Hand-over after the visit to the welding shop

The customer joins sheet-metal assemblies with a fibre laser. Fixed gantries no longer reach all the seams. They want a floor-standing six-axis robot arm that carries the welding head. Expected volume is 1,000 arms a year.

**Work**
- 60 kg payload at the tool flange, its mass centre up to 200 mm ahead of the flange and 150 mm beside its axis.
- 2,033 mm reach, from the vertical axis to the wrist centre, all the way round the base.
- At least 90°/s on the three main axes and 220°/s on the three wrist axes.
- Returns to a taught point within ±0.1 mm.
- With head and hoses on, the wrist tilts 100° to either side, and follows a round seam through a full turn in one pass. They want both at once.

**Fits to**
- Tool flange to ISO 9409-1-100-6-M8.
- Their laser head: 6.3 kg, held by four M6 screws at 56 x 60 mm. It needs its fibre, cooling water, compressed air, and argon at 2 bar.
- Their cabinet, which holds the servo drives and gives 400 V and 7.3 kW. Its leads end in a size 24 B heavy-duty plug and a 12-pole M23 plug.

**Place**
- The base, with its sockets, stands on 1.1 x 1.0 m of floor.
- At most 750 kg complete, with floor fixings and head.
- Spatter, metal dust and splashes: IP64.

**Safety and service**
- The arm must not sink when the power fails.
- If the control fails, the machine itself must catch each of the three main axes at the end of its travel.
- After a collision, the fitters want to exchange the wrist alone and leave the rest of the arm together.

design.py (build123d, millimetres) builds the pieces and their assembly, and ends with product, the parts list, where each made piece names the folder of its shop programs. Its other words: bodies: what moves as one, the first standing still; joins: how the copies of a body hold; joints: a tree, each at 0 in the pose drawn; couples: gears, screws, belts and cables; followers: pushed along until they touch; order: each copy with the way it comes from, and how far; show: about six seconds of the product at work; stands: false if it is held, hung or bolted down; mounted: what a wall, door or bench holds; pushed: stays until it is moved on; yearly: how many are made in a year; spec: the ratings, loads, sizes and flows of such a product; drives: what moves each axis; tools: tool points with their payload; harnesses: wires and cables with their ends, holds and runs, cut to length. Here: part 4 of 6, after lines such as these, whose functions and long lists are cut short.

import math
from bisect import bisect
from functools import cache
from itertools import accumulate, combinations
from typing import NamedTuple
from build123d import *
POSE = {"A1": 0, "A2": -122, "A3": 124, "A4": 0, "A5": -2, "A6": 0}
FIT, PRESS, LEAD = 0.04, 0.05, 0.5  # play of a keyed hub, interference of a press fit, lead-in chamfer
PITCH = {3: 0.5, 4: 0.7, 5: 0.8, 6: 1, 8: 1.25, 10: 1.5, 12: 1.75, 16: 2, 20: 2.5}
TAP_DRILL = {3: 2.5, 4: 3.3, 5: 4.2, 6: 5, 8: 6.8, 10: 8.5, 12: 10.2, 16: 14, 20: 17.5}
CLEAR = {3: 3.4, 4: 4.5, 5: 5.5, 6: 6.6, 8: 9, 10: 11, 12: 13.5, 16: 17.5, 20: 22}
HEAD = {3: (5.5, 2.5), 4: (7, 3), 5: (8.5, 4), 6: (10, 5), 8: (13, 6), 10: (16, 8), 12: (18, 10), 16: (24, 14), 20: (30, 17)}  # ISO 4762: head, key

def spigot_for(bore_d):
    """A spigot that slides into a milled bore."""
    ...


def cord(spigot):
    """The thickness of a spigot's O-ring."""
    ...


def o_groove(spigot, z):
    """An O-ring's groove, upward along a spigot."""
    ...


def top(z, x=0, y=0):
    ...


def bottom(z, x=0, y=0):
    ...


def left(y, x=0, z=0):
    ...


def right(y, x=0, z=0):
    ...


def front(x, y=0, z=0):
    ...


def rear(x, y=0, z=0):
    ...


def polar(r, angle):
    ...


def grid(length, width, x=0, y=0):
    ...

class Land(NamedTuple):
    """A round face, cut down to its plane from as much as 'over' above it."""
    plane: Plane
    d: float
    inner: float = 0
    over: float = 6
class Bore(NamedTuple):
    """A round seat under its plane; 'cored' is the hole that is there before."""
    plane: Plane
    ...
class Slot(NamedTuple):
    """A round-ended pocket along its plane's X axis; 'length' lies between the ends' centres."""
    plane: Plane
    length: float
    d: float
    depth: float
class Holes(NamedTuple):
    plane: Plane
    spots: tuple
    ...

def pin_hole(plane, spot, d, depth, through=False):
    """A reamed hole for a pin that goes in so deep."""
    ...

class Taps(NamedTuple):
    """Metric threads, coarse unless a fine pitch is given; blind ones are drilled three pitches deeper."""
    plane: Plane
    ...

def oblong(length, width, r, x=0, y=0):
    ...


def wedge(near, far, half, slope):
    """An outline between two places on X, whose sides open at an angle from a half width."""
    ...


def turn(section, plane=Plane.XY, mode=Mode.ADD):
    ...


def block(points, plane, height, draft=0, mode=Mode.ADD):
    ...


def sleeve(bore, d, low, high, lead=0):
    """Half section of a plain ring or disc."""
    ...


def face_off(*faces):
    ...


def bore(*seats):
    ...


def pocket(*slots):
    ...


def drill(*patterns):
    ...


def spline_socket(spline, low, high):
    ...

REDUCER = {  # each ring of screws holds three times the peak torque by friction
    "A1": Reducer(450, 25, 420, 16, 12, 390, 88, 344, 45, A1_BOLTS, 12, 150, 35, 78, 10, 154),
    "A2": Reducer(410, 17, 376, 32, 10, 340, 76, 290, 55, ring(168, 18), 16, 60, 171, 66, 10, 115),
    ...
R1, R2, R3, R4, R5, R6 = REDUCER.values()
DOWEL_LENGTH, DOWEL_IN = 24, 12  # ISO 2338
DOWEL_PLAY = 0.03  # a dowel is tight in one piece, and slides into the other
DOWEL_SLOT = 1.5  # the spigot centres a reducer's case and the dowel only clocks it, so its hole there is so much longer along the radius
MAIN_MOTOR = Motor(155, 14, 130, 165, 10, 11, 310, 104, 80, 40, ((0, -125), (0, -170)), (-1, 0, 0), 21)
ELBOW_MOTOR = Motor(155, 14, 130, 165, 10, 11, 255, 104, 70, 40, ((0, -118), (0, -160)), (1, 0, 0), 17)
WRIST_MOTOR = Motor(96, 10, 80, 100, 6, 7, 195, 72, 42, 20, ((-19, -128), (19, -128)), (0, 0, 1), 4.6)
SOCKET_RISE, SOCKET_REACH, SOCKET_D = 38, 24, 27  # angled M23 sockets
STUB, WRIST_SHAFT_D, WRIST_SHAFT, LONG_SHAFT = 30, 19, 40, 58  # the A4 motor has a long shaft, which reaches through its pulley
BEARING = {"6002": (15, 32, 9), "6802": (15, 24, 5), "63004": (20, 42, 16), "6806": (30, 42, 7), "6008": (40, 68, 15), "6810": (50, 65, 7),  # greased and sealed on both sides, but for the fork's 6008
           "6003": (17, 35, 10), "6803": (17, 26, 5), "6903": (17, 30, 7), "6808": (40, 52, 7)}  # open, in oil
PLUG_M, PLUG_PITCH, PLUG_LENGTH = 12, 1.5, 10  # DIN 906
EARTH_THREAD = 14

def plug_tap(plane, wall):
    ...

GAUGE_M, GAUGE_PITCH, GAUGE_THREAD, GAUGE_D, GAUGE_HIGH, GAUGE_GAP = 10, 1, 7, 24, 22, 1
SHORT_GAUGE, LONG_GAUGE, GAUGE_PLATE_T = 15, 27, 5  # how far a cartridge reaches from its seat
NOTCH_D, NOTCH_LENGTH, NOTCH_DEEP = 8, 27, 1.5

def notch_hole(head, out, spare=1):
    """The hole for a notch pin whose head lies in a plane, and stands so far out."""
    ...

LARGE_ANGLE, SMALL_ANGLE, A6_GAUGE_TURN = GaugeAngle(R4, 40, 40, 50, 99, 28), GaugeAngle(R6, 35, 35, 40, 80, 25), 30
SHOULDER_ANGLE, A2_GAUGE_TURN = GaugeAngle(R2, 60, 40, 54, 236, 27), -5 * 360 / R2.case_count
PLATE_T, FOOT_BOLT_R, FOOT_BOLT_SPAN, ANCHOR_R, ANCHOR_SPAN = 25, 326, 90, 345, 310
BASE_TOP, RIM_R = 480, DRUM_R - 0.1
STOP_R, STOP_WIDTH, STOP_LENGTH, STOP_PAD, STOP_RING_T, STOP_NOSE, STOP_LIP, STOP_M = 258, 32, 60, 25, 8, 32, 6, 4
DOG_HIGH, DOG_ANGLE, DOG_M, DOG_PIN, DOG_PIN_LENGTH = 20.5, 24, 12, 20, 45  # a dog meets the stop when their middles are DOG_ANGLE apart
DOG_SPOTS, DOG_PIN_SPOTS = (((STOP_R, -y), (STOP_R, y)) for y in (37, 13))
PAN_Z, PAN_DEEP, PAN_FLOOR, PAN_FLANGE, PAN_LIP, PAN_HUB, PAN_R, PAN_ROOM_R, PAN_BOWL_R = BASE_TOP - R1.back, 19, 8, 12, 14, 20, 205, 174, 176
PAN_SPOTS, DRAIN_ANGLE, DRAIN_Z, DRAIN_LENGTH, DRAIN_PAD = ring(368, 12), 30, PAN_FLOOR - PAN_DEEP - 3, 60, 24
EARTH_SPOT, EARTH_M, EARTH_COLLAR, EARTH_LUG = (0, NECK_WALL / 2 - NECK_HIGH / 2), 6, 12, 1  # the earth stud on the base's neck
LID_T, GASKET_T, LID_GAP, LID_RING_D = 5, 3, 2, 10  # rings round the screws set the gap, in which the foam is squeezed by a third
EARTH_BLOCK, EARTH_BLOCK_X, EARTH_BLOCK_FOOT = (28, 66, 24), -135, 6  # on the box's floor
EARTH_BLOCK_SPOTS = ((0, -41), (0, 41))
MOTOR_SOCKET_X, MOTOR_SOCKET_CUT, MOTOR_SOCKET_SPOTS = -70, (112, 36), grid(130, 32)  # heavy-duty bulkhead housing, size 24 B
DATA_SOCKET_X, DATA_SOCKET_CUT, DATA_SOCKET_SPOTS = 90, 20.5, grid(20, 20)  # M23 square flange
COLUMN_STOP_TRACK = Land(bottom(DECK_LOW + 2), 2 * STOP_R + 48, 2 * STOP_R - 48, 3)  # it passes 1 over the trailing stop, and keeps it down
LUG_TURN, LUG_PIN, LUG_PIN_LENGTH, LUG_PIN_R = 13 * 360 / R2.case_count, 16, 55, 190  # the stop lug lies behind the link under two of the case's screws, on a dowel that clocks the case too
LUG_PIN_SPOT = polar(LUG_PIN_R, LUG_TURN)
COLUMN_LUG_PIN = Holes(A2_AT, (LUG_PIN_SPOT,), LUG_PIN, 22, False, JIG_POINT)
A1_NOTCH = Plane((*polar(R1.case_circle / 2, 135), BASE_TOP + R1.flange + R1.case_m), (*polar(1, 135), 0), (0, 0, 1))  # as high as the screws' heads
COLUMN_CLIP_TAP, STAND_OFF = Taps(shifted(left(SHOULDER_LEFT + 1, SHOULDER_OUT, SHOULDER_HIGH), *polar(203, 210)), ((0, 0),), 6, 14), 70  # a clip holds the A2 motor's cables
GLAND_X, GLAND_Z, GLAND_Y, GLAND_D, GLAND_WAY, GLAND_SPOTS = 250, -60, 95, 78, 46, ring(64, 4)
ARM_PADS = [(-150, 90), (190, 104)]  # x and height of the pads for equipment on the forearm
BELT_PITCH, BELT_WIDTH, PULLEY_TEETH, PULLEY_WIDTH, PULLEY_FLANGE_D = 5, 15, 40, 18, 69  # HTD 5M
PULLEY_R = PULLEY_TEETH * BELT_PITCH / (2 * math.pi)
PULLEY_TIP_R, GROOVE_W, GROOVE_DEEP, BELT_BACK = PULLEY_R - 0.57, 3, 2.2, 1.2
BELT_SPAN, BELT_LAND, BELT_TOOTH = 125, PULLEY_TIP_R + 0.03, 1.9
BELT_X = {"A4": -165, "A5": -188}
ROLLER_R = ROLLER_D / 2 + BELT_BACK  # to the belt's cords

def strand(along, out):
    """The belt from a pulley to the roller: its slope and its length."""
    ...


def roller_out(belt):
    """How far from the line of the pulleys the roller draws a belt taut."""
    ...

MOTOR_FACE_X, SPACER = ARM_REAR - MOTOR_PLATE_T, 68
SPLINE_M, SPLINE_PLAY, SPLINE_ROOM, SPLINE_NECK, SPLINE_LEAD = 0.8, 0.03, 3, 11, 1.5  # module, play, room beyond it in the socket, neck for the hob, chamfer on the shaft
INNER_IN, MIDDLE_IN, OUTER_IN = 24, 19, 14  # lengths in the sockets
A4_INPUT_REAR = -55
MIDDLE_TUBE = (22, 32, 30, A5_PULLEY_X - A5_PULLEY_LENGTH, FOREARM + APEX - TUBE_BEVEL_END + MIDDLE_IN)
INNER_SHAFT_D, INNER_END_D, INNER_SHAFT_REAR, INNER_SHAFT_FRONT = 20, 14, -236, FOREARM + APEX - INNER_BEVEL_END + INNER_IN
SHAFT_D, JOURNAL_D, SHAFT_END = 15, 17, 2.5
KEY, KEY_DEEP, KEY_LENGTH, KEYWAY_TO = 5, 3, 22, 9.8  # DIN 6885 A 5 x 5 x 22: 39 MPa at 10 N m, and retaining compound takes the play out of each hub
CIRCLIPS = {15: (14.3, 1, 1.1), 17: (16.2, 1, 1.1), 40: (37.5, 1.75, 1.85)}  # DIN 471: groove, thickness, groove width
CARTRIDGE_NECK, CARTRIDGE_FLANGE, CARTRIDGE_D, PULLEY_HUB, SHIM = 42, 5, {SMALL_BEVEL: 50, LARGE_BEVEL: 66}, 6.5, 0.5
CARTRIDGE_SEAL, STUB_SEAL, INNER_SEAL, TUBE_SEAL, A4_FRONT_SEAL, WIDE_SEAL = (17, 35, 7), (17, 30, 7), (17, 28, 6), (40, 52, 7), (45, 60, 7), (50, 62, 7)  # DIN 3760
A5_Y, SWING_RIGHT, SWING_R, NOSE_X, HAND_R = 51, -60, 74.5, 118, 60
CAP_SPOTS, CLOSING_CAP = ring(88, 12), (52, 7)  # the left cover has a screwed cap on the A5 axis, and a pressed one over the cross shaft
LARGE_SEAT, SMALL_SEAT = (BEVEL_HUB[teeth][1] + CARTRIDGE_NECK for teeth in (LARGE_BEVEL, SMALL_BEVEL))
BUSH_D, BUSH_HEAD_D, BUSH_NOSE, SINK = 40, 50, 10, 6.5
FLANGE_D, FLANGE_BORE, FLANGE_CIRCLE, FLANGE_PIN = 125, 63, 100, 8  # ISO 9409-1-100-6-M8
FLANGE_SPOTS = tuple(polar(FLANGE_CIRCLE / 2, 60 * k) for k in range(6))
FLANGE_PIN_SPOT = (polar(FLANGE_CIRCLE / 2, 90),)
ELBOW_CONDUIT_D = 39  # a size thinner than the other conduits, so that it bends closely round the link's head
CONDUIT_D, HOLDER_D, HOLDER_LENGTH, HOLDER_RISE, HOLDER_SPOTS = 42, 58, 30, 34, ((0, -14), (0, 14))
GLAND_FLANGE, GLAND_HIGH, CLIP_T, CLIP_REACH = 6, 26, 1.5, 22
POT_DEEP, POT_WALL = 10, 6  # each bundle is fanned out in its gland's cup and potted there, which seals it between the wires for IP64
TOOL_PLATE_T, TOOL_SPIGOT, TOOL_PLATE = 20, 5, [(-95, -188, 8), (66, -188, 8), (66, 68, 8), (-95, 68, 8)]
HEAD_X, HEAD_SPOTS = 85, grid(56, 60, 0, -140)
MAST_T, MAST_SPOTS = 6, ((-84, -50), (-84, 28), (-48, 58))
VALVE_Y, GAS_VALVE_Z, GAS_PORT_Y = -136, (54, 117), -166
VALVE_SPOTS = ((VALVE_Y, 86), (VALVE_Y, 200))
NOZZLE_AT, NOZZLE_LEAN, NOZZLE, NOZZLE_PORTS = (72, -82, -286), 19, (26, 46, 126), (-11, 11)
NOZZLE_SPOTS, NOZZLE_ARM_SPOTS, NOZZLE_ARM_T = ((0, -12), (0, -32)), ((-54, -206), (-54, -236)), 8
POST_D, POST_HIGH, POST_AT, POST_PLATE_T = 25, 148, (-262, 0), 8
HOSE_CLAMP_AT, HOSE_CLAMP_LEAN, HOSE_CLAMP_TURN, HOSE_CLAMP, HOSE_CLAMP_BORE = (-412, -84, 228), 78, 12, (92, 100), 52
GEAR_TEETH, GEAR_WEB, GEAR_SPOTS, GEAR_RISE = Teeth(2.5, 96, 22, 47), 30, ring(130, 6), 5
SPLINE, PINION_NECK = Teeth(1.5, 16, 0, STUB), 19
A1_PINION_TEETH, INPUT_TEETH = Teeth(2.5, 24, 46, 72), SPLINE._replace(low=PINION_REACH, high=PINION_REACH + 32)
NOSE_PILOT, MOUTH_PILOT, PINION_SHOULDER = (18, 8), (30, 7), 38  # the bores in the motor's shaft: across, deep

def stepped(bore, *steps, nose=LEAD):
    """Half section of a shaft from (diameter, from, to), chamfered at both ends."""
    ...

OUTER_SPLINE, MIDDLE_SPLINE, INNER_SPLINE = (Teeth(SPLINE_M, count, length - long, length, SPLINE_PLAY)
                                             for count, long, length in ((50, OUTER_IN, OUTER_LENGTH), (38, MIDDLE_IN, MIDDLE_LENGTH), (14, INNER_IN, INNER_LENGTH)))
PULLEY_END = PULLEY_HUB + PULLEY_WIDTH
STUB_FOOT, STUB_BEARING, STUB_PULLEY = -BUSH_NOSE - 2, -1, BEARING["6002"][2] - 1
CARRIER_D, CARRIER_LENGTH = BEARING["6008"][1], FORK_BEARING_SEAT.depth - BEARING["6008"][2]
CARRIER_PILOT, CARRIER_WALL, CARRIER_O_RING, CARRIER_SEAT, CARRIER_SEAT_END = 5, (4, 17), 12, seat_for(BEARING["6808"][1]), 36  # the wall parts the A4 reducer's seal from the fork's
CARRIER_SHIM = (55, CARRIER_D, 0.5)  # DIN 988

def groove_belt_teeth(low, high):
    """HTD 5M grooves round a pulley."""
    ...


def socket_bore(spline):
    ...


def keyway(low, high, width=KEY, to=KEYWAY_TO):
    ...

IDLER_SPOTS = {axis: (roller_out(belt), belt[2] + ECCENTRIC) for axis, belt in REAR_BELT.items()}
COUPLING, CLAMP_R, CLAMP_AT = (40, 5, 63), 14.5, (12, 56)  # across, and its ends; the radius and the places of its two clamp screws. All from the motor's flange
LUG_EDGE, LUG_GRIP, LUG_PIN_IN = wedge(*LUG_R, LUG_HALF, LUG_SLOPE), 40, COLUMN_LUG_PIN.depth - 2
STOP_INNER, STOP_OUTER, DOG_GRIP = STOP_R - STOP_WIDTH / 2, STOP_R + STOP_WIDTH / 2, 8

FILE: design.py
DOG_EDGE = wedge(STOP_INNER, STOP_OUTER, (polar(STOP_INNER, DOG_ANGLE)[1] - STOP_LENGTH / 2 - STOP_PAD) / polar(1, DOG_ANGLE)[0], DOG_ANGLE)  # its ends lie flat on the pads
DOG_HOLES, DOG_PIN_HOLES = Holes(top(DOG_HIGH), DOG_SPOTS, CLEAR[DOG_M], DOG_HIGH + 1), Holes(top(DOG_HIGH), DOG_PIN_SPOTS, DOG_PIN + DOWEL_PLAY, DOG_HIGH + 1.5)
DOG_SINKS = [Bore(top(DOG_HIGH, *spot), 20, DOG_HIGH - DOG_GRIP, 0, 0) for spot in DOG_SPOTS]


@cache
def make_stop_dog():
    with BuildPart() as dog:
        block(DOG_EDGE, Plane.XY, DOG_HIGH)
        bore(*DOG_SINKS)
        drill(DOG_HOLES, DOG_PIN_HOLES)
    return dog.part


STOP_HIGH = COLUMN_STOP_TRACK.plane.origin.Z - BASE_TOP - 1
A1_BUFFER = (STOP_WIDTH, DOG_HIGH - 1.5, STOP_PAD)  # each end has one for the base's dog, and one over it for the column's
STOP_GROOVE_W = STOP_NOSE + 0.4
STOP_GROOVE = Slot(bottom(0, STOP_LIP + (STOP_GROOVE_W - STOP_WIDTH + 12) / 2), 12, STOP_GROOVE_W, STOP_RING_T)  # it slides onto the ring's nose from outside
STOP_HOLE = Holes(rear(-STOP_WIDTH / 2, 0, STOP_RING_T / 2), ((0, 0),), CLEAR[STOP_M], STOP_LIP + 1)


@cache
def make_trailing_stop():
    with BuildPart() as stop:
        block(grid(STOP_WIDTH, STOP_LENGTH), Plane.XY, STOP_HIGH)
        pocket(STOP_GROOVE)
        drill(STOP_HOLE)
    return stop.part


def gauge_angle(angle):
    size, high, t = angle.size, angle.high, GAUGE_PLATE_T
    with BuildPart() as bracket:
        block([(0, 0), (size, 0), (size, t), (t, t), (t, high), (0, high)], right(angle.width / 2), angle.width)
        drill(angle.holes, angle.tap)
    return bracket.part


@cache
def make_shoulder_gauge_angle():
    return gauge_angle(SHOULDER_ANGLE)


@cache
def make_large_gauge_angle():
    return gauge_angle(LARGE_ANGLE)


@cache
def make_small_gauge_angle():
    return gauge_angle(SMALL_ANGLE)


TOOL_PLATE_SINKS = [Bore(top(TOOL_PLATE_T, *spot), 15, 9, 0, 0) for spot in FLANGE_SPOTS]
TOOL_PLATE_HOLES = [Holes(top(TOOL_PLATE_T), FLANGE_SPOTS, CLEAR[8], TOOL_PLATE_T + 1), Holes(top(TOOL_PLATE_T), HEAD_SPOTS, CLEAR[6], TOOL_PLATE_T + 1)]
TOOL_PLATE_PIN = Holes(top(TOOL_PLATE_T), FLANGE_PIN_SPOT, FLANGE_PIN + 0.05, TOOL_PLATE_T + 1)
TOOL_PLATE_TAPS = Taps(top(TOOL_PLATE_T), MAST_SPOTS, 6, TOOL_PLATE_T + 1, True)


@cache
def make_tool_plate():
    with BuildPart() as plate:
        block(TOOL_PLATE, Plane.XY, TOOL_PLATE_T)
        turn(sleeve(0, spigot_for(FLANGE_BORE), -TOOL_SPIGOT, 1, LEAD))
        bore(*TOOL_PLATE_SINKS)
        drill(*TOOL_PLATE_HOLES, TOOL_PLATE_PIN, TOOL_PLATE_TAPS)
    return plate.part


NOZZLE_MOUTHS = left(0, 0, NOZZLE[0] / 2)
NOZZLE_WAYS = Holes(NOZZLE_MOUTHS, tuple((x, 0) for x in NOZZLE_PORTS), TAP_DRILL[10], NOZZLE[2] + 10)
NOZZLE_THREADS = Taps(NOZZLE_MOUTHS, NOZZLE_WAYS.spots, 10, 11, True)
NOZZLE_TAPS = Taps(bottom(0), tuple((x, -y) for x, y in NOZZLE_SPOTS), 5, 10)
NOZZLE_FLUTES = [Slot(top(NOZZLE[0], x, -NOZZLE[2] / 2).rotated((0, 0, 90)), NOZZLE[2] - 24, 4, 1.5) for x in (-12, 0, 12)]


@cache
def make_gas_nozzle():
    thick, width, length = NOZZLE
    mitre = width / 2 * math.tan(math.radians(NOZZLE_LEAN))
    with BuildPart() as nozzle:
        block([(-width / 2, 0), (-width / 2, mitre - length), (width / 2, -mitre - length), (width / 2, 0)], Plane.XY, thick)
        pocket(*NOZZLE_FLUTES)
        drill(NOZZLE_WAYS, NOZZLE_THREADS, NOZZLE_TAPS)
    return nozzle.part


# ================================================================ bought parts
def hexagon(flats):
    return [polar(flats / math.sqrt(3), 60 * k) for k in range(6)]


@cache
def make_screw(m, length):
    """ISO 4762 socket cap screw."""
    head, key = HEAD[m]
    with BuildPart() as screw:
        turn([(0, -length), (m / 2, -length, -0.6), (m / 2, 0), (head / 2, 0), (head / 2, m, -m / 12), (0, m)])
        block(hexagon(key), top(0.45 * m), m, mode=Mode.SUBTRACT)
    return screw.part


SUNK_HEAD_D = 8.96


@cache
def make_cap_screw():
    """ISO 10642 M4 x 12."""
    with BuildPart() as screw:
        turn([(0, -12), (2, -12, -0.4), (2, 2 - SUNK_HEAD_D / 2), (SUNK_HEAD_D / 2, 0), (0, 0)])
        block(hexagon(2.5), top(-1.6), 2, mode=Mode.SUBTRACT)
    return screw.part


@cache
def make_button_screw():
    """ISO 7380 M6 x 16."""
    with BuildPart() as screw:
        turn([(0, -16), (3, -16, -0.6), (3, 0), (5.25, 0), (5.25, 0.8), (4.2, 2.3), (2.4, 3.3), (0, 3.3)])
        block(hexagon(4), top(1.2), 3, mode=Mode.SUBTRACT)
    return screw.part


@cache
def make_anchor():
    """What stands above the floor of an M20 anchor, with its washer and nut."""
    with BuildPart() as anchor:
        turn([(0, -PLATE_T), (10, -PLATE_T), (10, 0), (18.5, 0), (18.5, 3), (10, 3), (10, 28, -1.5), (0, 28)])
        block(hexagon(30), top(3), 17)
    return anchor.part


@cache
def make_set_screw(m, length):
    """ISO 4026."""
    with BuildPart() as screw:
        turn(sleeve(0, m, -length, 0, 0.6))
        block(hexagon(m / 2), top(-0.55 * m), m, mode=Mode.SUBTRACT)
    return screw.part


NUTS, WASHERS = {6: (10, 5.2), 8: (13, 6.8)}, {5: (5.3, 15, 1.2), 6: (6.4, 12, 1.6)}  # ISO 4032: flats, height. ISO 7093 and 7089: bore, outside, thickness


@cache
def make_nut(m):
    flats, high = NUTS[m]
    with BuildPart() as nut:
        block(hexagon(flats), Plane.XY, high)
        turn(sleeve(0, m, -1, high + 1), mode=Mode.SUBTRACT)
    return nut.part


@cache
def make_washer(m):
    bore_d, d, thick = WASHERS[m]
    with BuildPart() as washer:
        turn(sleeve(bore_d, d, 0, thick))
    return washer.part


@cache
def make_bearing_ring(name, outer):
    """The outer ring is drawn with the balls, which lie back from its faces."""
    bore_d, d, width = BEARING[name]
    race, shoulder = bore_d + 0.32 * (d - bore_d), d - 0.32 * (d - bore_d)
    with BuildPart() as race_ring:
        turn(sleeve(shoulder, d, 0, width) if outer else sleeve(bore_d, race, 0, width))
        if outer:
            turn(sleeve(race + 0.6, shoulder + 1, 0.3, width - 0.3))
    return race_ring.part

@cache
def make_closing_cap():
    """A steel cup in rubber. Its rim is drawn into its seat."""
    rim, width = CLOSING_CAP[0] / 2 + 0.05, CLOSING_CAP[1]
    with BuildPart() as cap:
        turn([(rim - 1.8, 0), (rim, 0, -0.6), (rim, width, 1), (0, width), (0, width - 1.8), (rim - 1.8, width - 1.8)])
    return cap.part


@cache
def make_shaft_seal(shaft, d, width):
    """Its open side, which faces the oil, looks along +Z. Rim and lip are drawn into their seats."""
    lip, rim = shaft / 2 - 0.05, d / 2 + 0.05
    with BuildPart() as seal:
        turn([(lip + 1, 0), (rim, 0), (rim, width, -0.6), (rim - 1.8, width), (rim - 1.8, 1.8), (lip + 2.6, 1.8), (lip + 2.6, width - 1.5), (lip, width - 1.5), (lip, width - 2.7), (lip + 1, width - 4)])
    return seal.part


@cache
def make_o_ring(spigot):
    with BuildPart() as o_ring:
        Torus(spigot / 2 - 0.3 * cord(spigot), cord(spigot) / 2)
    return o_ring.part


@cache
def make_key():
    with BuildPart() as key:
        block(oblong(KEY_LENGTH, KEY, KEY / 2), Plane.XY, KEY)
    return key.part


@cache
def make_circlip(d):
    groove, thick, _ = CIRCLIPS[d]
    wide = 0.08 * d + 1
    lug = wide + 0.7
    with BuildPart() as clip:
        turn(sleeve(groove, groove + 2 * wide, 0, thick))
        block(oblong(lug, 2 * lug + 1, 1, -(groove + lug) / 2), Plane.XY, thick)
        block(grid(3 * lug, 1.2, -groove / 2), Plane.XY, thick, mode=Mode.SUBTRACT)
    return clip.part


@cache
def make_carrier_shim():
    bore_d, d, thick = CARRIER_SHIM
    with BuildPart() as shim:
        turn(sleeve(bore_d + 0.2, d - 0.2, 0, thick))
    return shim.part


@cache
def make_lid_ring():
    with BuildPart() as spacer:
        turn(sleeve(5.3, LID_RING_D, 0, LID_GAP))
    return spacer.part


@cache
def make_dowel(d, length=DOWEL_LENGTH):
    with BuildPart() as dowel:
        turn(sleeve(0, d, 0, length, d / 10))
    return dowel.part


@cache
def make_diamond_pin(d):
    """A recess centres the link on a main reducer's output, so the pin's head bears only across the radius, on two lands"""
    with BuildPart() as pin:
        add(make_dowel(d))
        for side in (-1, 1):
            block([(side * x * d, y * d) for x, y in ((0.15, 0.5), (0.4, 0), (0.15, -0.5), (1, -0.5), (1, 0.5))], top(DOWEL_IN), DOWEL_LENGTH, mode=Mode.SUBTRACT)
    return pin.part


PULL_TAP = Taps(top(DOWEL_LENGTH), ((0, 0),), 3, 6)


@cache
def make_pull_dowel(d):
    with BuildPart() as dowel:
        add(make_dowel(d))
        drill(PULL_TAP)
    return dowel.part


NIPPLE_TAP, STAND_OFF_TAP = plug_tap(top(DRAIN_LENGTH), PLUG_LENGTH + 3), Taps(top(STAND_OFF), ((0, 0),), 6, 12)


@cache
def make_drain_nipple():
    with BuildPart() as nipple:
        turn(sleeve(0, PLUG_M, -PLUG_LENGTH, 1, LEAD))
        block(hexagon(17), Plane.XY, DRAIN_LENGTH)
        turn(sleeve(0, 7, -PLUG_LENGTH, DRAIN_LENGTH), mode=Mode.SUBTRACT)
        drill(NIPPLE_TAP)
    return nipple.part


@cache
def make_stand_off():
    with BuildPart() as pillar:
        turn(sleeve(0, STAND_OFF_TAP.d, -STAND_OFF_TAP.depth, 1, LEAD))
        block(hexagon(13), Plane.XY, STAND_OFF)
        drill(STAND_OFF_TAP)
    return pillar.part


@cache
def make_oil_plug():
    with BuildPart() as plug:
        turn(sleeve(0, PLUG_M, -PLUG_LENGTH, 0, LEAD))
        block(hexagon(6), top(-5), 6, mode=Mode.SUBTRACT)
    return plug.part


@cache
def make_gauge_cartridge(reach):
    """The seat for an axis' zeroing gauge, under its screw cap; a spring holds its feeler drawn in."""
    with BuildPart() as gauge:
        turn([(0, -reach), (2, 2 - reach), (2, 4 - reach), (4, 4 - reach), (4, -GAUGE_THREAD), (GAUGE_M / 2, -GAUGE_THREAD, -0.6), (GAUGE_M / 2, 0), (10, 0), (10, 9), (GAUGE_D / 2, 9),
              (GAUGE_D / 2, GAUGE_HIGH, 2), (0, GAUGE_HIGH)])
        block(hexagon(21), Plane.XY, 7)
    return gauge.part


@cache
def make_earth_stud():
    with BuildPart() as earth:
        turn([(0, -EARTH_THREAD), (4, -EARTH_THREAD, -0.6), (4, 0), (EARTH_M / 2, 0), (EARTH_M / 2, EARTH_COLLAR + 10, -0.6), (0, EARTH_COLLAR + 10)])
        block(hexagon(13), Plane.XY, EARTH_COLLAR)
    return earth.part


@cache
def make_buffer(length, width, thick):
    with BuildPart() as buffer:
        block(grid(length, width), Plane.XY, thick)
    return buffer.part


@cache
def make_round_buffer(d, thick):
    with BuildPart() as buffer:
        turn([(0, 0), (d / 2, 0), (d / 2, thick, 5), (0, thick)])
    return buffer.part


O_RING_Z, PAN_O_RING_Z = -7, PAN_LIP / 2 - R1.back
PAN_TAPS = Taps(bottom(-R1.back), PAN_SPOTS, 6, 16)


@cache
def make_reducer_case(unit):
    race, r = unit.out_d / 2 - 8, spigot_for(unit.spigot) / 2
    grooves = [point for z in ((PAN_O_RING_Z, O_RING_Z) if unit is R1 else (O_RING_Z,)) for point in o_groove(unit.spigot, z)]
    (x, y), pin = (LUG_PIN_SPOT, LUG_PIN) if unit is R2 else (unit.case_pin, unit.pin)
    with BuildPart() as case:
        turn([(race, -unit.back), (r, -unit.back, -1), *grooves, (r, 0), (unit.flange_d / 2, 0, -LEAD), (unit.flange_d / 2, unit.flange, -1), (unit.out_d / 2 + 2, unit.flange),
              (unit.out_d / 2 + 2, unit.flange + 2), (race, unit.flange + 2)])
        drill(Holes(top(unit.flange), unit.case_spots, CLEAR[unit.case_m], unit.flange + 1))
        pocket(Slot(Plane((x, y, unit.flange), (x, y, 0), (0, 0, 1)), DOWEL_SLOT, pin + DOWEL_PLAY, unit.flange + 1))
        if unit is R1:
            drill(PAN_TAPS, notch_hole(A1_NOTCH.offset(-BASE_TOP), unit.case_m))
    return case.part


def output_taps(unit):
    return Taps(top(unit.out), unit.out_spots, unit.out_m, 2 * unit.out_m)


# Per reducer: the input's rear and front end, and the pilot bore in the output's face.
INPUT_SPAN = {R1: (-70, R1.out + GEAR_RISE), R2: (-R2.tail, -10), R3: (-R3.tail, 5), R4: (-R4.tail, 22), R5: (-12, R5.out + STUB_FOOT), R6: (SMALL_SEAT + CARTRIDGE_FLANGE - NOSE_X, 8)}
OUTPUT_PILOT = {R4: (CARRIER_D, CARRIER_PILOT + CARRIER_SHIM[2]), R5: (BUSH_D, BUSH_NOSE + 0.5)}
A4_INPUT_FRONT = R4.out + CARRIER_WALL[0] + 3


def input_collar(unit, play=0):
    """Where the unit's own bearings locate its input."""
    end = INPUT_SPAN[unit][1]
    return sleeve(0, unit.hub_d + 6 + 2 * play, end - 18 - play, end - 12 + play)


@cache
def make_reducer_output(unit):
    race, hub = unit.out_d / 2 - 8.1, unit.hub_d / 2 + 0.1
    r, end, (pilot, deep) = spigot_for(unit.out_d) / 2, INPUT_SPAN[unit][1] + 1, OUTPUT_PILOT.get(unit, (0, 0))
    middle = [(hub, unit.out)] if unit is R1 else [(pilot / 2, unit.out), (pilot / 2, unit.out - deep), (hub, unit.out - deep)] if pilot else [(0, unit.out), (0, end), (hub, end)]
    with BuildPart() as carrier:
        turn([(hub, -unit.tail), (race + 6, -unit.tail), (race + 6, -unit.back - 0.1), (race, -unit.back - 0.1), (race, unit.flange + 2.1), (r, unit.flange + 2.1), (r, unit.out, -1), *middle])
        turn(input_collar(unit, 0.1), mode=Mode.SUBTRACT)
        drill(Holes(top(unit.out), unit.out_spots, CLEAR[unit.out_m], unit.out + unit.tail + 1) if unit in (R1, R4) else output_taps(unit), pin_hole(top(unit.out), unit.out_pin, unit.pin, DOWEL_IN))
    return carrier.part


A1_INPUT_TAPS = Taps(top(INPUT_SPAN[R1][1]), GEAR_SPOTS, 8, 18)


@cache
def make_reducer_input(unit):
    low, high = INPUT_SPAN[unit]
    with BuildPart() as hub:
        turn(sleeve(0, unit.hub_d - FIT, low, high, LEAD))
        turn(input_collar(unit))
        if unit is R1:
            turn(sleeve(0, 100, low, high), mode=Mode.SUBTRACT)
            drill(A1_INPUT_TAPS)
        elif unit is R4:
            turn(stepped(0, (WIDE_SEAL[0] - FIT, A4_INPUT_REAR, low + 1), (A4_FRONT_SEAL[0] - FIT, low + 1, A4_INPUT_FRONT)))  # the tracks of its two seals
            floor, crest, guide = A4_INPUT_REAR + OUTER_IN + SPLINE_ROOM, socket_bore(OUTER_SPLINE) / 2 - 0.5, MIDDLE_TUBE[1] / 2 + 0.5
            turn([(0, A4_INPUT_REAR), (crest + 3, A4_INPUT_REAR), (crest, A4_INPUT_REAR + 3), (crest, floor), (guide, floor + 6), (guide, A4_INPUT_FRONT), (0, A4_INPUT_FRONT)], mode=Mode.SUBTRACT)
            spline_socket(OUTER_SPLINE, A4_INPUT_REAR, floor)
        elif unit in (R2, R3):
            spline_socket(SPLINE, low, low + 45)
        else:
            span = (high - KEY_LENGTH - 4, high) if unit is R5 else (low, low + PULLEY_END + SHAFT_END + 3)
            turn(sleeve(0, SHAFT_D, *span), mode=Mode.SUBTRACT)
            keyway(*span)
    return hub.part


def motor_zones(motor):
    """Radius of the room inside, and where the winding ends, the brake ends and the body ends."""
    end = motor.cap - motor.length
    return motor.circle / 2 - HEAD[motor.m][0] - 4, 0.66 * end, end + 14, end


def socket_plane(motor, k):
    """The mouth of the power (0) or resolver (1) socket."""
    x, z = motor.sockets[k]
    return Plane(Vector(x, motor.size / 2 + SOCKET_RISE, z) + Vector(motor.plug_way) * SOCKET_REACH, (0, 1, 0), motor.plug_way)


@cache
def make_motor_case(motor):
    half, notch = motor.size / 2, motor.spots[0][0] - HEAD[motor.m][0] / 2 - 3
    room, _, brake, end = motor_zones(motor)
    cross = [point for i, j, flip in ((1, 1, 1), (-1, 1, -1), (-1, -1, 1), (1, -1, -1))
             for point in [(i * half, j * (notch - 4), 3), (i * notch, j * notch, 0.8 * motor.m), (i * (notch - 4), j * half, 3)][::flip]]
    cap = [(*spot, -motor.cap_size / 5) for spot in grid(motor.cap_size, motor.cap_size)]
    journal, race = motor.journal / 2, 0.9 * motor.journal
    with BuildPart() as case:
        block([(*spot, -motor.m) for spot in grid(motor.size, motor.size)], bottom(0), motor.flange)
        turn(sleeve(0, spigot_for(motor.spigot), -1, 3.5, LEAD))
        block([(0.97 * x, 0.97 * y, r) for x, y, r in cross], bottom(motor.flange * -1), -end - motor.flange)
        block(cross, bottom(0.6 * end), -0.4 * end)
        block(cap, bottom(end), motor.cap)
        for k, (x, z) in enumerate(motor.sockets):
            block(oblong(SOCKET_D + 1, SOCKET_D + 1, 5), left(half - 2, x, z), SOCKET_RISE + SOCKET_D / 2 + 3)
            turn(sleeve(0, SOCKET_D - 4, -SOCKET_REACH, 0), socket_plane(motor, k))
        turn([(0, 4), (journal + 0.3, 4), (journal + 0.3, -4), (race, -4), (race, -18), (room, -18), (room, brake), (race, brake), (race, end + 2), (journal + 1, end + 2),
              (journal + 1, end - 4), (0.36 * motor.cap_size, end - 4), (0.36 * motor.cap_size, 6 - motor.length), (0, 6 - motor.length)], mode=Mode.SUBTRACT)
        drill(Holes(top(0), motor.spots, motor.hole, motor.flange + 0.5))
    return case.part


@cache
def make_motor_stator(motor):
    room, winding, _, _ = motor_zones(motor)
    with BuildPart() as stator:
        turn([(0.7 * room, -22, 3), (room - 3, -22, 3), (room - 3, -34), (room, -34), (room, winding + 12), (room - 3, winding + 12), (room - 3, winding, 3), (0.7 * room, winding, 3),
              (0.7 * room, winding + 12), (0.62 * room, winding + 12), (0.62 * room, -34), (0.7 * room, -34)])
    return stator.part


@cache
def make_motor_brake(motor):
    room, winding, brake, _ = motor_zones(motor)
    with BuildPart() as magnet:
        turn(sleeve(2 * motor.journal, 2 * room, brake, winding - 12.3))
    return magnet.part


@cache
def make_motor_resolver(motor):
    end = motor_zones(motor)[3]
    with BuildPart() as resolver:
        turn(sleeve(motor.journal + 1, 0.72 * motor.cap_size, end - 24, end - 4))
    return resolver.part


@cache
def make_motor_bearing(motor):
    with BuildPart() as bearing:
        turn(sleeve(motor.journal + 0.1, 1.8 * motor.journal, 0, 12, LEAD))
    return bearing.part


ROTOR_TAP = Taps(top(-NOSE_PILOT[1]), ((0, 0),), 8, 22)


@cache
def make_motor_rotor(motor, shaft=WRIST_SHAFT):
    room, winding, _, end = motor_zones(motor)
    nose = [(motor.journal, -16.1, 3), (WRIST_SHAFT_D - FIT, 3, shaft)] if motor is WRIST_MOTOR else [(motor.journal, -16.1, STUB)]
    with BuildPart() as rotor:
        turn(stepped(0, (motor.journal, end - 26, end + 14.1), (motor.journal + 4, end + 14.1, winding - 12), (1.7 * room, winding - 12, winding - 6), (motor.journal + 4, winding - 6, winding + 12),
                     (1.24 * room - 1.5, winding + 12, -34), (motor.journal + 4, -34, -16.1), *nose))
        if motor is WRIST_MOTOR:
            block(oblong(shaft - 12, 6, 3), Plane((6, 0, shaft / 2 + 2), (0, 0, 1), (1, 0, 0)), 6)  # DIN 6885 key, 6 x 6
        else:
            spline_socket(SPLINE, 0, STUB)
            bore(Bore(top(STUB), *MOUTH_PILOT), Bore(top(0), *NOSE_PILOT, lead=0.3))
            drill(ROTOR_TAP)
    return rotor.part


MOTOR_KEYWAY, MOTOR_PULLEY_AT, MOTOR_BOSS = (6, 12.3), 5, 32
MOTOR_HUB = {axis: x - PULLEY_WIDTH // 2 - MOTOR_FACE_X - MOTOR_PULLEY_AT for axis, x in BELT_X.items()}
PULLEY_TAP, PULLEY_SCREW = Taps(left(MOTOR_BOSS / 2, 0, 6.5), ((0, 0),), 5, 8, True), 6
PULLER_TAPS = Taps(top(PULLEY_END), ((0, -20), (0, 20)), 5, 10)


@cache
def make_pulley(bore_d, hub):
    """A flanged HTD 5M pulley with a keyway; a motor's has a set screw too, a cheek's two pulling threads."""
    nose, boss = (19.5, 26) if bore_d == SHAFT_D else (30, MOTOR_BOSS)
    with BuildPart() as pulley:
        turn([(bore_d / 2, 0), (nose / 2, 0), (nose / 2, 1), (boss / 2, 1), (boss / 2, hub), (PULLEY_TIP_R, hub), (PULLEY_TIP_R, hub + PULLEY_WIDTH), (bore_d / 2, hub + PULLEY_WIDTH)])
        groove_belt_teeth(hub + 1, hub + PULLEY_WIDTH - 1)
        for z in (hub, hub + PULLEY_WIDTH - 1):
            turn(sleeve(50, PULLEY_FLANGE_D, z, z + 1))
        keyway(0, hub + PULLEY_WIDTH, *((KEY, KEYWAY_TO) if bore_d == SHAFT_D else MOTOR_KEYWAY))
        drill(PULLER_TAPS if bore_d == SHAFT_D else PULLEY_TAP)
    return pulley.part


@cache
def make_belt(belt):
    """An HTD 5M belt round two equal pulleys, at the origin and along X; the roller bends the strand on +Y in."""
    (span, length, along), out = belt, roller_out(belt)
    (first, near), (second, far) = strand(along, out), strand(span - along, out)
    legs = [(span, 0), (PULLEY_R * (math.pi + first), -PULLEY_R), (near, 0), (ROLLER_R * (first + second), ROLLER_R), (far, 0), (PULLEY_R * (math.pi + second), -PULLEY_R)]  # length, radius to the left
    marks = [0, *accumulate(long for long, _ in legs)]

    def at(s, h):
        """So far along the cords, and so far from them toward the belt's back."""
        place = Pos(span, -PULLEY_R) * Rot(0, 0, 180)
        for (long, r), start in zip(legs, marks):
            gone = min(max(s - start, 0), long)
            place *= Pos(0, r) * Rot(0, 0, math.degrees(gone / r)) * Pos(0, -r) if r else Pos(gone, 0)
        return tuple((place * Pos(0, h)).position)[:2]
    tooth, count = ((-1.5, 0), (-0.8, BELT_TOOTH), (0.8, BELT_TOOTH), (1.5, 0)), length // BELT_PITCH
    inside = [at((k + 0.5) * marks[-1] / count + u, BELT_LAND - PULLEY_R - h) for k in range(count) for u, h in tooth]
    corners = [at(s, BELT_BACK) for s in marks[:-1]]
    back = [Edge.make_three_point_arc(p, at(start + long / 2, BELT_BACK), q) if r else Edge.make_line(p, q) for (long, r), start, p, q in zip(legs, marks, corners, [*corners[1:], corners[0]])]
    with BuildPart() as band:
        extrude(Face(Wire(back), [Wire.make_polygon(inside)]), BELT_WIDTH / 2, dir=(0, 0, 1), both=True)
    return band.part


CLAMP_SEATS = [left(4, -CLAMP_R, z) for z in CLAMP_AT]
CLAMP_TAPS = [Taps(seat.offset(-4.5), ((0, 0),), 4, 16, True) for seat in CLAMP_SEATS]


@cache
def make_coupling():
    """A metal bellows between two slit hubs."""
    d, start, end = COUPLING
    meet = WRIST_SHAFT + 1
    with BuildPart() as coupling:
        turn([(WRIST_SHAFT_D / 2, start), (d / 2, start, -1), (d / 2, end, -1), (INNER_END_D / 2, end), (INNER_END_D / 2, meet), (WRIST_SHAFT_D / 2, meet)])
        for z in range(start + 18, end - 18, 4):
            turn(sleeve(d - 8, d + 2, z, z + 2), mode=Mode.SUBTRACT)
        keyway(0, meet, *MOTOR_KEYWAY)
        for seat in CLAMP_SEATS:
            block(grid(d / 2, 1, -d / 4 - 1), top(seat.origin.Z - 8), 16, mode=Mode.SUBTRACT)
        face_off(*(Land(seat, 7.5, over=d / 2) for seat in CLAMP_SEATS))
        drill(*(Holes(seat, ((0, 0),), CLEAR[4], 4) for seat in CLAMP_SEATS), *CLAMP_TAPS)
    return coupling.part


HOLDER_TAPS = Taps(bottom(0), HOLDER_SPOTS, 6, 9, True)


@cache
def make_conduit_holder():
    """A hinged ring on a foot; the conduit runs along X."""
    with BuildPart() as holder:
        block(oblong(HOLDER_LENGTH - 4, 44, 3), Plane.XY, HOLDER_RISE - 8)
        turn(sleeve(0, HOLDER_D, -HOLDER_LENGTH / 2, HOLDER_LENGTH / 2, 2), front(0, 0, HOLDER_RISE))
        turn(sleeve(0, CONDUIT_D + 1, -HOLDER_LENGTH, HOLDER_LENGTH), front(0, 0, HOLDER_RISE), Mode.SUBTRACT)
        drill(HOLDER_TAPS)
    return holder.part


@cache
def make_gland(bore_d, d=GLAND_D, spots=GLAND_SPOTS):
    """A split cable entry flange with its clamping collar; one for a bundle has a cup for potting."""
    r, floor = bore_d / 2, GLAND_HIGH - POT_DEEP
    mouth = [(r + POT_WALL, GLAND_HIGH), (r + POT_WALL, floor), (r, floor)] if bore_d < ELBOW_CONDUIT_D else [(r, GLAND_HIGH, -1)]
    with BuildPart() as gland:
        turn([(r, 0, -1), (d / 2, 0), (d / 2, GLAND_FLANGE, -1), (26, GLAND_FLANGE), (26, GLAND_HIGH, -1.5), *mouth])
        drill(Holes(top(GLAND_FLANGE), spots, CLEAR[5], GLAND_FLANGE + 1))
    return gland.part


@cache
def make_potting(bore_d):
    """The resin round a bundle in a gland's cup."""
    with BuildPart() as resin:
        turn([(bore_d / 2, 0), (bore_d / 2 + POT_WALL, 0), (bore_d / 2 + POT_WALL, POT_DEEP), (bore_d / 2, POT_DEEP, -1)], top(GLAND_HIGH - POT_DEEP))
    return resin.part


@cache
def make_cable_clip(bundle):
    """A P-clip; the bundle runs along X."""
    r = bundle / 2 + 0.5
    with BuildPart() as clip:
        block(oblong(15, CLIP_REACH + 8, 4, 0, (CLIP_REACH - 8) / 2), Plane.XY, 2 * CLIP_T)
        turn(sleeve(0, 2 * (r + CLIP_T), -7.5, 7.5), front(0, CLIP_REACH, r + CLIP_T))
        turn(sleeve(0, 2 * r, -9, 9), front(0, CLIP_REACH, r + CLIP_T), Mode.SUBTRACT)
        drill(Holes(top(2 * CLIP_T), ((0, 0),), CLEAR[6], 4))
    return clip.part


SOCKET_FLANGE = 4


@cache
def make_motor_socket():
    """A heavy-duty bulkhead housing with its locking levers and contact frame."""
    with BuildPart() as socket:
        block(oblong(142, 44, 5), Plane.XY, SOCKET_FLANGE)
        block(oblong(120, 43, 5), Plane.XY, 28)
        block(oblong(104, 34, 2), bottom(0), 14)
        block(oblong(106, 35, 3), top(10), 20, mode=Mode.SUBTRACT)
        for side in (-1, 1):
            block(oblong(100, 4, 1.5, 0, side * 23), top(12), 22)
        drill(Holes(top(SOCKET_FLANGE), MOTOR_SOCKET_SPOTS, CLEAR[4], SOCKET_FLANGE + 1))
    return socket.part


EARTH_WAYS = tuple((x, 10 * k - 25) for x in (-6, 6) for k in range(6))


@cache
def make_earth_block():
    """Twelve push-in terminals on one copper bar."""
    width, length, high = EARTH_BLOCK
    with BuildPart() as terminals:
        block(oblong(width, length + 32, 3), Plane.XY, EARTH_BLOCK_FOOT)
        block(oblong(width - 2, length, 2), Plane.XY, high)
        drill(Holes(top(EARTH_BLOCK_FOOT), EARTH_BLOCK_SPOTS, CLEAR[5], EARTH_BLOCK_FOOT + 1), Holes(top(high), EARTH_WAYS, 5, 12, False))
    return terminals.part


@cache
def make_data_socket():
    """An M23 flange socket."""
    with BuildPart() as socket:
        block(oblong(27, 27, 3), Plane.XY, SOCKET_FLANGE)
        turn([(0, -12), (10, -12), (10, 0), (11, 0), (11, 22, -1), (9.5, 22), (9.5, 8), (0, 8)])
        drill(Holes(top(SOCKET_FLANGE), DATA_SOCKET_SPOTS, CLEAR[3], SOCKET_FLANGE + 1))
    return socket.part


HOSE_CLAMP_PLANE = Plane(Pos(*HOSE_CLAMP_AT) * Rot(0, 0, HOSE_CLAMP_TURN) * Rot(0, -HOSE_CLAMP_LEAN, 0) * Rot(0, 0, 90))
POST_PLANE = top(ARM_PADS[0][1] + POST_PLATE_T, ARM_PADS[0][0] + POST_AT[0], POST_AT[1])
PINCH = front(POST_PLANE.origin.X + 12, POST_PLANE.origin.Y + 24, HOSE_CLAMP_AT[2])
PINCH_TAP = Taps(PINCH.offset(-13), ((0, 0),), 6, 12, True)


@cache
def make_hose_clamp():
    """A ball-jointed guide through which the hose slides, with its stem and the slit collar that grips the post."""
    (d, length), r, z = HOSE_CLAMP, HOSE_CLAMP_BORE / 2, HOSE_CLAMP_AT[2]
    x, y, _ = POST_PLANE.origin
    with BuildPart() as clamp:
        turn(sleeve(0, 26, 0, y - HOSE_CLAMP_AT[1]), left(HOSE_CLAMP_AT[1], x, z))
        turn(sleeve(0, 44, -18, 18, 2), top(z, x, y))
        turn([(0, -length / 2), (d / 2 - 8, -length / 2, 3), (d / 2 - 8, -30), (d / 2, -26, 4), (d / 2, -10, 4), (d / 2 - 7, -8), (d / 2 - 7, 16), (d / 2 - 2, 18, 2), (d / 2 - 2, 36, 5),
              (d / 2 - 12, length / 2, 4), (0, length / 2)], HOSE_CLAMP_PLANE)
        for side in (-1, 1):
            block(oblong(22, 16, 4, 0, side * (d / 2 + 3)), HOSE_CLAMP_PLANE.offset(18), 18)
        turn([(0, -length), (r + 8, -length / 2 - 0.1), (r, -22), (r, 22), (r + 6, length / 2 + 0.1), (0, length)], HOSE_CLAMP_PLANE, Mode.SUBTRACT)
        turn(sleeve(0, POST_D, -30, 30), top(z, x, y), Mode.SUBTRACT)
        block(grid(24, 18, 0, 24), top(z - 9, x, y), 18)
        block(grid(2, 30, 0, 22), top(z - 30, x, y), 60, mode=Mode.SUBTRACT)
        drill(Holes(PINCH, ((0, 0),), CLEAR[6], 12), PINCH_TAP)
    return clamp.part


HEAD_AXIS, CAMERA_Y, CAMERA_TOP, FIBRE_TOP = top(0, HEAD_X), 98, 22, 292
NIPPLE_HIGH = 14
WATER_PORTS, CROSS_JET_PORT = (top(128, HEAD_X, -36), top(150, HEAD_X, 27)), top(-194, HEAD_X, -56)
HEAD_TAPS = [Taps(front(TOOL_PLATE_T), HEAD_SPOTS, 6, 14), Taps(front(NOZZLE_AT[0]), NOZZLE_ARM_SPOTS, 5, 10)]
HEAD_TAPS = [taps._replace(plane=rear(taps.plane.origin.X), spots=tuple((y, -z) for y, z in taps.spots)) for taps in HEAD_TAPS]


@cache
def make_laser_head():
    """From the cross-jet tube up: cover glass drawer, focusing optics, beam splitter, collimator."""
    with BuildPart() as head:
        turn([(17, -340), (25, -340, -1.5), (25, -274), (33, -272), (33, -266), (24, -264), (24, -252), (0, -252), (0, -262), (17, -262)], HEAD_AXIS)
        block([(*spot, -8) for spot in grid(78, 84)], HEAD_AXIS.offset(-252), 48)
        block(oblong(40, 22, 3, 0, 50), HEAD_AXIS.offset(-244), 30)
        turn(sleeve(0, 68, -204, -192), HEAD_AXIS)
        block([(*spot, -5) for spot in grid(80, 84)], HEAD_AXIS.offset(-192), 96)
        block(oblong(76, 80, 4, 0, -140), front(TOOL_PLATE_T), 28)
        block(oblong(26, 30, 3, 0, -52), HEAD_AXIS.offset(-248), 54)
        turn(sleeve(0, 14, -1, NIPPLE_HIGH, 1), CROSS_JET_PORT)
        turn([(0, -96), (31, -96), (31, -80), (36, -78), (36, -58), (33, -56), (33, -48), (36, -46), (36, -22), (32, -20), (32, -10), (0, -10)], HEAD_AXIS)
        turn(sleeve(0, 46, 40, CAMERA_Y - 6), left(0, HEAD_X, -130))
        turn([(0, -30), (29, -30, 16), (29, 24, 12), (15, 24), (15, 46), (0, 46)], top(-130, HEAD_X, CAMERA_Y - 6))
        drill(*HEAD_TAPS)
    return head.part


@cache
def make_head_collar():
    with BuildPart() as collar:
        turn(sleeve(0, 74, -10, 32, 3), HEAD_AXIS)
    return collar.part


@cache
def make_fibre_receiver():
    with BuildPart() as receiver:
        turn([(0, 32), (27, 32), (27, 70), (24, 72), (24, 126, -3), (17, 126), (17, 150), (19, 152), (19, 166), (0, 166)], HEAD_AXIS)
        block(oblong(30, 26, 3, 0, -34), HEAD_AXIS.offset(44), 84)
        block(oblong(16, 24, 3, 0, 23), HEAD_AXIS.offset(132), 18)
        for port in WATER_PORTS:
            turn(sleeve(0, 11, -1, NIPPLE_HIGH, 1), port)
    return receiver.part


@cache
def make_fibre_plug():
    with BuildPart() as plug:
        turn([(0, 166), (15, 166), (15, 204), (11, 224), (8, 226), (8, FIBRE_TOP, -2), (0, FIBRE_TOP)], HEAD_AXIS)
    return plug.part


@cache
def make_seam_camera():
    with BuildPart() as camera:
        block(oblong(44, 44, 5), top(-84, HEAD_X, CAMERA_Y), 60)
        turn([(0, -24), (11, -24), (11, -4), (7, 0), (7, CAMERA_TOP), (0, CAMERA_TOP)], top(0, HEAD_X, CAMERA_Y + 4))
    return camera.part


VALVE_X = TOOL_PLATE_T + MAST_T
INLET_Z, GAS_INLET, AIR_INLET, VALVE_LEAD = 156, (VALVE_X + 34, -68), (VALVE_X + 34, -84), (VALVE_X + 16, -76)
SOLENOID_Z, SWITCH_Z, SWITCH = (157, 185, 213), 228, (36, 66, 32)
AIR_OUTLET = bottom(INLET_Z - 18, VALVE_X + 12, -80)  # for the head's cross-jet
VALVE_TAPS = Taps(rear(VALVE_X), tuple((y, -z) for y, z in VALVE_SPOTS), 6, 12)


@cache
def make_valve_block():
    with BuildPart() as valves:
        block(oblong(40, 190, 3, VALVE_Y, 133), front(VALVE_X), 18)
        block(oblong(92, 26, 3, VALVE_Y + 32, sum(GAS_VALVE_Z) / 2), front(VALVE_X), 36)
        block(oblong(58, 18, 3, VALVE_Y + 48, INLET_Z - 9), front(VALVE_X), 44)
        for z in SOLENOID_Z:
            block(oblong(44, 21, 4, VALVE_Y, z), front(VALVE_X + 17), 15)
        drill(VALVE_TAPS)
    return valves.part


@cache
def make_gas_valve():
    """A flow regulator with its hose nut; its port looks along +Z."""
    with BuildPart() as valve:
        turn([(0, -108), (13, -108, -3), (13, -62), (10, -60), (10, -52), (12, -50), (12, -18), (7, -14), (7, 0, -1), (0, 0)])
        block(hexagon(24), top(-44).rotated((0, 0, 30)), 16)
    return valve.part


@cache
def make_pressure_switch():
    with BuildPart() as switch:
        block(oblong(*SWITCH[:2], 6, VALVE_Y, SWITCH_Z + SWITCH[1] / 2), front(VALVE_X + 1), SWITCH[2] - 1)
    return switch.part


@cache
def make_switch_cap():
    """The cap over the pressure switch's setting screw."""
    with BuildPart() as cap:
        turn([(0, 0), (12, 0), (15, 3), (15, 24, 11), (0, 24)], top(SWITCH_Z + SWITCH[1], VALVE_X + SWITCH[2] / 2, VALVE_Y))
    return cap.part


@cache
def make_valve_coil():
    with BuildPart() as coil:
        block(oblong(24, 32, 5, VALVE_Y - 26, sum(GAS_VALVE_Z) / 2), front(VALVE_X + 18), 28)
    return coil.part


@cache
def make_valve_knob():
    """A solenoid valve's throttle screw with its lock nut."""
    with BuildPart() as knob:
        block(hexagon(14), Plane.XY, 5)
        turn([(0, 0), (4, 0), (4, 9), (6, 9), (6, 17, -1.5), (0, 17)])
    return knob.part


FITTING_HIGH = 22


@cache
def make_hose_fitting():
    with BuildPart() as fitting:
        turn([(2.5, -8), (5, -8, -0.6), (5, 0), (7, 0), (7, FITTING_HIGH, -1), (2.5, FITTING_HIGH)])
        block(hexagon(15), top(1), 6)
        turn(sleeve(0, 5, -9, 30), mode=Mode.SUBTRACT)
    return fitting.part


# ================================================================ where the copies stand, in the order of assembly
ORANGE, BLACK = "#ee6414 paint", "#1d1d21 paint"
PIECES, PLACES, WHERE, BODIES, JOINS = {}, {}, {}, {"base": []}, []


def made(name, material, finish):
    PIECES[name] = {"folder": name.lower().replace(" ", "_"), "material": material, "finish": finish}
    return name


def bought(name, what, finish=None, material=None, grams=None, taps=(), studs=(), **more):
    threads = [{"male": False, "d": t.d, "pitch": t.pitch, "from": list(t.plane.from_local_coords(spot)), "to": list(t.plane.from_local_coords((*spot, -t.depth)))}
               for t in taps for spot in t.spots]
    entry = {"bought": what, "finish": finish, "material": material, "grams": grams, "threads": [*threads, *studs], **more}
    PIECES[name] = {key: value for key, value in entry.items() if value}
    return name


def stud(m, length, fine=0, root=0):
    """A male thread that runs down from its root."""
    return {"male": True, "d": m, "pitch": fine or PITCH[m], "from": [0, 0, root], "to": [0, 0, root - length]}


def put(name, body_name, *places):
    """Sets copies of a piece on a body, and gives their names."""
    copies = []
    for place in places:
        PLACES.setdefault(name, []).append(place)
        copies.append(f"{name}-{len(PLACES[name])}")
        WHERE[copies[-1]] = place
    BODIES.setdefault(body_name, []).extend(copies)
    return copies


def way(frame, *direction):
    return [round(v, 5) for v in (frame * Pos(*direction)).position - frame.position]


def point(frame, *xyz):
    return [round(v, 3) for v in (frame * Pos(*xyz)).position]


def step(copies, travel, *direction):
    """Copies come in from a direction in the frame of the first: along its +Z unless another is given."""
    return {"put": list(copies), "from": way(WHERE[copies[0]], *(direction or (0, 0, 1))), "travel": travel}


def each(copies, travel, *direction):
    return [step([copy], travel, *direction) for copy in copies]


def group(name, steps, frame, travel, *direction):
    """What is built aside and then comes in as one."""
    return [{"group": name, "steps": steps}, {"put": ["@" + name], "from": way(frame, *(direction or (0, 0, 1))), "travel": travel}]


def screws(m, length, body_name, frame, spots, painted=False, travel=15):
    name = bought(f"{'Painted screw' if painted else 'Screw'} M{m}x{length}", f"ISO4762 M{m}x{length}", ORANGE if painted else "blackened steel" if m > 5 else "zinc steel")
    return step(put(name, body_name, *(frame * Pos(*spot) for spot in spots)), length + travel)


def press(*pairs):
    JOINS.extend([a[0], b[0], "press"] for a, b in pairs)


def bond(*pairs):
    """Seats that are locked with retaining compound, or with adhesive if one is a buffer."""
    JOINS.extend([a[0], b[0], "glue"] for a, b in pairs)

def bearing(size, frame, inner_body, outer_body, in_oil=False):
    """in_oil: the open kind of a size that is sealed elsewhere."""
    what = f"BEARING {size}" if BEARING[size][0] < 20 else "{} ball bearing {}, {} x {} x {}".format("open" if size == "6808" or in_oil else "sealed", size, *BEARING[size])
    return [put(bought(f"{'Open bearing' if in_oil else 'Bearing'} {size} {part} ring", what, "steel", "bearing steel 100Cr6"), body_name, frame)
            for part, body_name in (("inner", inner_body), ("outer", outer_body))]


def shaft_seal(size, into, body_name, frame):
    name = bought("Shaft seal {}x{}x{}".format(*size), "rotary shaft seal {} x {} x {}, type A, FKM".format(*size), "#5b3a26 rubber", "rubber FKM")
    press((seal := put(name, body_name, frame), into))
    return seal


def o_ring(spigot, body_name, frame):
    size = f"{spigot - 1.6 * cord(spigot):.0f}x{cord(spigot)}"
    return put(bought(f"O-ring {size}", f"O-ring {size}, FKM", "black rubber", "rubber FKM"), body_name, frame)


def dowels(d, into, body_name, frame, spots, length=DOWEL_LENGTH, sunk=DOWEL_IN, travel=25, pulled=False, diamond=False):
    name = (bought(f"Pull dowel {d}", f"dowel pin DIN 7979 D {d} x {length}, with pulling thread M{PULL_TAP.d}", "steel", "bearing steel 100Cr6", taps=[PULL_TAP]) if pulled
            else bought(f"Diamond pin {d}", f"locating pin {d} x {length}, hardened, with diamond head", "steel", "bearing steel 100Cr6") if diamond
            else bought(f"Dowel {d}" + f"x{length}" * (length != DOWEL_LENGTH), f"ISO2338 {d}x{length}"))
    pins = put(name, body_name, *(frame * Pos(*spot, -sunk) for spot in spots))
    press(*(([pin], into) for pin in pins))
    return step(pins, sunk + travel)


def notch_pin(into, body_name, frame):
    """It is turned until its notch lies across the axis' way, and is bonded at the height of a setting gauge."""
    bond((pin := put(made("Notch pin", "stainless steel 303", "steel"), body_name, frame), into))
    return step(pin, NOTCH_LENGTH + 5)


OUTPUT_DOWEL = {}


def reducer(axis, frame, seat, case_body, output_body, input_body, travel):
    """The steps that set an axis' reducer in its seat: the case's dowel, then the unit with its O-rings and the output's dowel."""
    unit = REDUCER[axis]
    what = f"cycloidal reducer {unit.flange_d}{', hollow' if unit in (R1, R4) else ''}, {unit.ratio} to 1, with main bearings and output seal, for {axis}"
    look, grams = ORANGE if unit is not R6 else BLACK, unit.kg * 1000
    output_at = frame * Rot(0, 0, {"A2": -POSE["A2"], "A3": POSE["A3"], "A5": -POSE["A5"]}.get(axis, 0))
    input_at = frame * Rot(0, 0, -POSE["A5"] * (axis in ("A5", "A6")))
    case = put(bought(f"{axis} reducer case", what, look, "alloy steel 42CrMo4", 0.4 * grams, [PAN_TAPS] if unit is R1 else []), case_body, frame)
    output = put(bought(f"{axis} reducer output", what, "steel", "alloy steel 42CrMo4", 0.58 * grams, [] if unit in (R1, R4) else [output_taps(unit)]), output_body, output_at)
    hub = put(bought(f"{axis} reducer input", what, "blackened steel", "case-hardening steel 16MnCr5", 0.02 * grams, [A1_INPUT_TAPS] if unit is R1 else []), input_body, input_at)
    OUTPUT_DOWEL[axis] = dowels(unit.pin, output, output_body, output_at * Pos(0, 0, unit.out), (unit.out_pin,), pulled=unit is R5, diamond=unit in (R1, R2, R3))
    steps = [step(case + output + hub, 10), *(step(o_ring(unit.spigot, case_body, frame * Pos(0, 0, z)), unit.tail + 10, 0, 0, -1) for z in (O_RING_Z, PAN_O_RING_Z)[:1 + (unit is R1)])]
    steps += [OUTPUT_DOWEL[axis]] * (unit is not R5)  # that of A5 is driven in later, through the fork's cheek
    pins = (dowels(LUG_PIN, seat, case_body, frame, COLUMN_LUG_PIN.spots, LUG_PIN_LENGTH, LUG_PIN_IN) if unit is R2 else dowels(unit.pin, seat, case_body, frame, (unit.case_pin,)))
    return [pins, *group(f"{axis} reducer", steps, frame, travel)]


def case_screws(unit, length, body_name, frame, *taken):
    """The screws of a reducer's case, painted but for A6's; those that straddle the angles taken hold a lug or a gauge too."""
    spots = [spot for spot in unit.case_spots if not any(spot in unit.spots_at(angle) for angle in taken)]
    return screws(unit.case_m, length, body_name, frame * Pos(0, 0, unit.flange), spots, unit is not R6)


MOTORS = {MAIN_MOTOR: ("Main motor", "4.4 kW, 3000 rpm, 22 N m at standstill, 55 at peak", 32), ELBOW_MOTOR: ("Elbow motor", "3 kW, 3000 rpm, 13 N m at standstill, 32 at peak", 16),
          WRIST_MOTOR: ("Wrist motor", "1.3 kW, 4500 rpm, 4 N m at standstill, 10 at peak", 5)}  # name, rating, the brake's torque
DRIVEN_BY, MOTOR_AT = {}, {}


def motor(axis, unit, frame, body_name, rotor_body):
    name, rating, holds = MOTORS[unit]
    what, grams = f"AC servo motor 400 V, {rating}, with shaft seal, 24 V holding brake of {holds} N m, resolver and thermistor", unit.kg * 1000
    part = lambda word, finish, material, share, taps=(): bought(f"{name} {word}", what, finish, material, share * grams, taps)
    case = put(part("case", BLACK, "aluminium A380", 0.28), body_name, frame)
    stator = put(part("stator", "copper", "electrical steel M270-35A", 0.33), body_name, frame)
    rotor = put(part("long rotor" if axis == "A4" else "rotor", "steel", "steel C45", 0.24, [] if unit is WRIST_MOTOR else [ROTOR_TAP]), rotor_body,
                frame * Rot(0, 0, 180 / A1_PINION_TEETH.count * (axis == "A1")))
    inside = (put(part("brake", "zinc steel", "mild steel S235", 0.11), body_name, frame) + put(part("resolver", "brass", "electrical steel M270-35A", 0.02), body_name, frame)
              + put(part("bearing", "steel", "bearing steel 100Cr6", 0.01), body_name, frame * Pos(0, 0, -16), frame * Pos(0, 0, motor_zones(unit)[3] + 2)))
    DRIVEN_BY[axis], MOTOR_AT[axis] = stator + rotor, (case[0], unit, frame)
    return step(case + stator + rotor + inside, 70, 0, 0, -1)


def motor_screws(axis, body_name, length):
    _, unit, frame = MOTOR_AT[axis]
    return screws(unit.m, length, body_name, frame * bottom(-unit.flange).location, unit.spots)


def main_drive(axis, unit, frame, body_name, pinion, head, screw):
    """A main motor gets its pinion on the bench, and goes in with it."""
    rotor_body = f"{axis} rotor"
    steps = [motor(axis, unit, frame, body_name, rotor_body)]
    shaft = WHERE[DRIVEN_BY[axis][1]]
    gear = put(made(pinion, "case-hardening steel 16MnCr5", "steel"), rotor_body, shaft)
    if axis == "A1":
        bond((gear, DRIVEN_BY[axis][1:]))
    steps += [step(gear, 45), screws(8, screw, rotor_body, shaft * Pos(0, 0, head.high), ((0, 0),))]
    return [*group(f"{axis} drive", steps, frame, 140, 0, 0, -1), motor_screws(axis, body_name, 30)]


def holder(body_name, frame, grip):
    """A conduit holder, screwed from behind through a bracket."""
    copy = put(bought("Conduit holder", "conduit holder, nominal width 29 to 32, with locking rib and M6 brass inserts", "black plastic", "PA6-GF30", taps=[HOLDER_TAPS]), body_name, frame)
    return copy[0], [step(copy, 20), screws(6, 12, body_name, frame * bottom(-grip).location, HOLDER_SPOTS)]


POTTING = []


def gland(bore_d, body_name, frame, length, spots=GLAND_SPOTS):
    """One for a bundle is potted once the cable set lies in it."""
    name, potted = f"Cable gland {bore_d}" if spots == GLAND_SPOTS else "Column cable gland", bore_d < ELBOW_CONDUIT_D
    what = f"split cable entry flange with face seal{' and potting cup' * potted}, IP65, clamps {bore_d}" + ", wide" * (spots != GLAND_SPOTS)
    copy = put(bought(name, what, "black plastic", "PA6-GF30"), body_name, frame)
    if potted:
        bond((resin := put(bought(f"Potting {bore_d}", f"soft two-part polyurethane potting resin, thixotropic, for a bundle of {bore_d}", "black rubber", "TPU"), body_name, frame), copy))
        POTTING.append({"put": resin, "in_place": "poured"})
    return copy[0], [step(copy, 30), screws(5, length, body_name, frame * Pos(0, 0, GLAND_FLANGE), spots)]
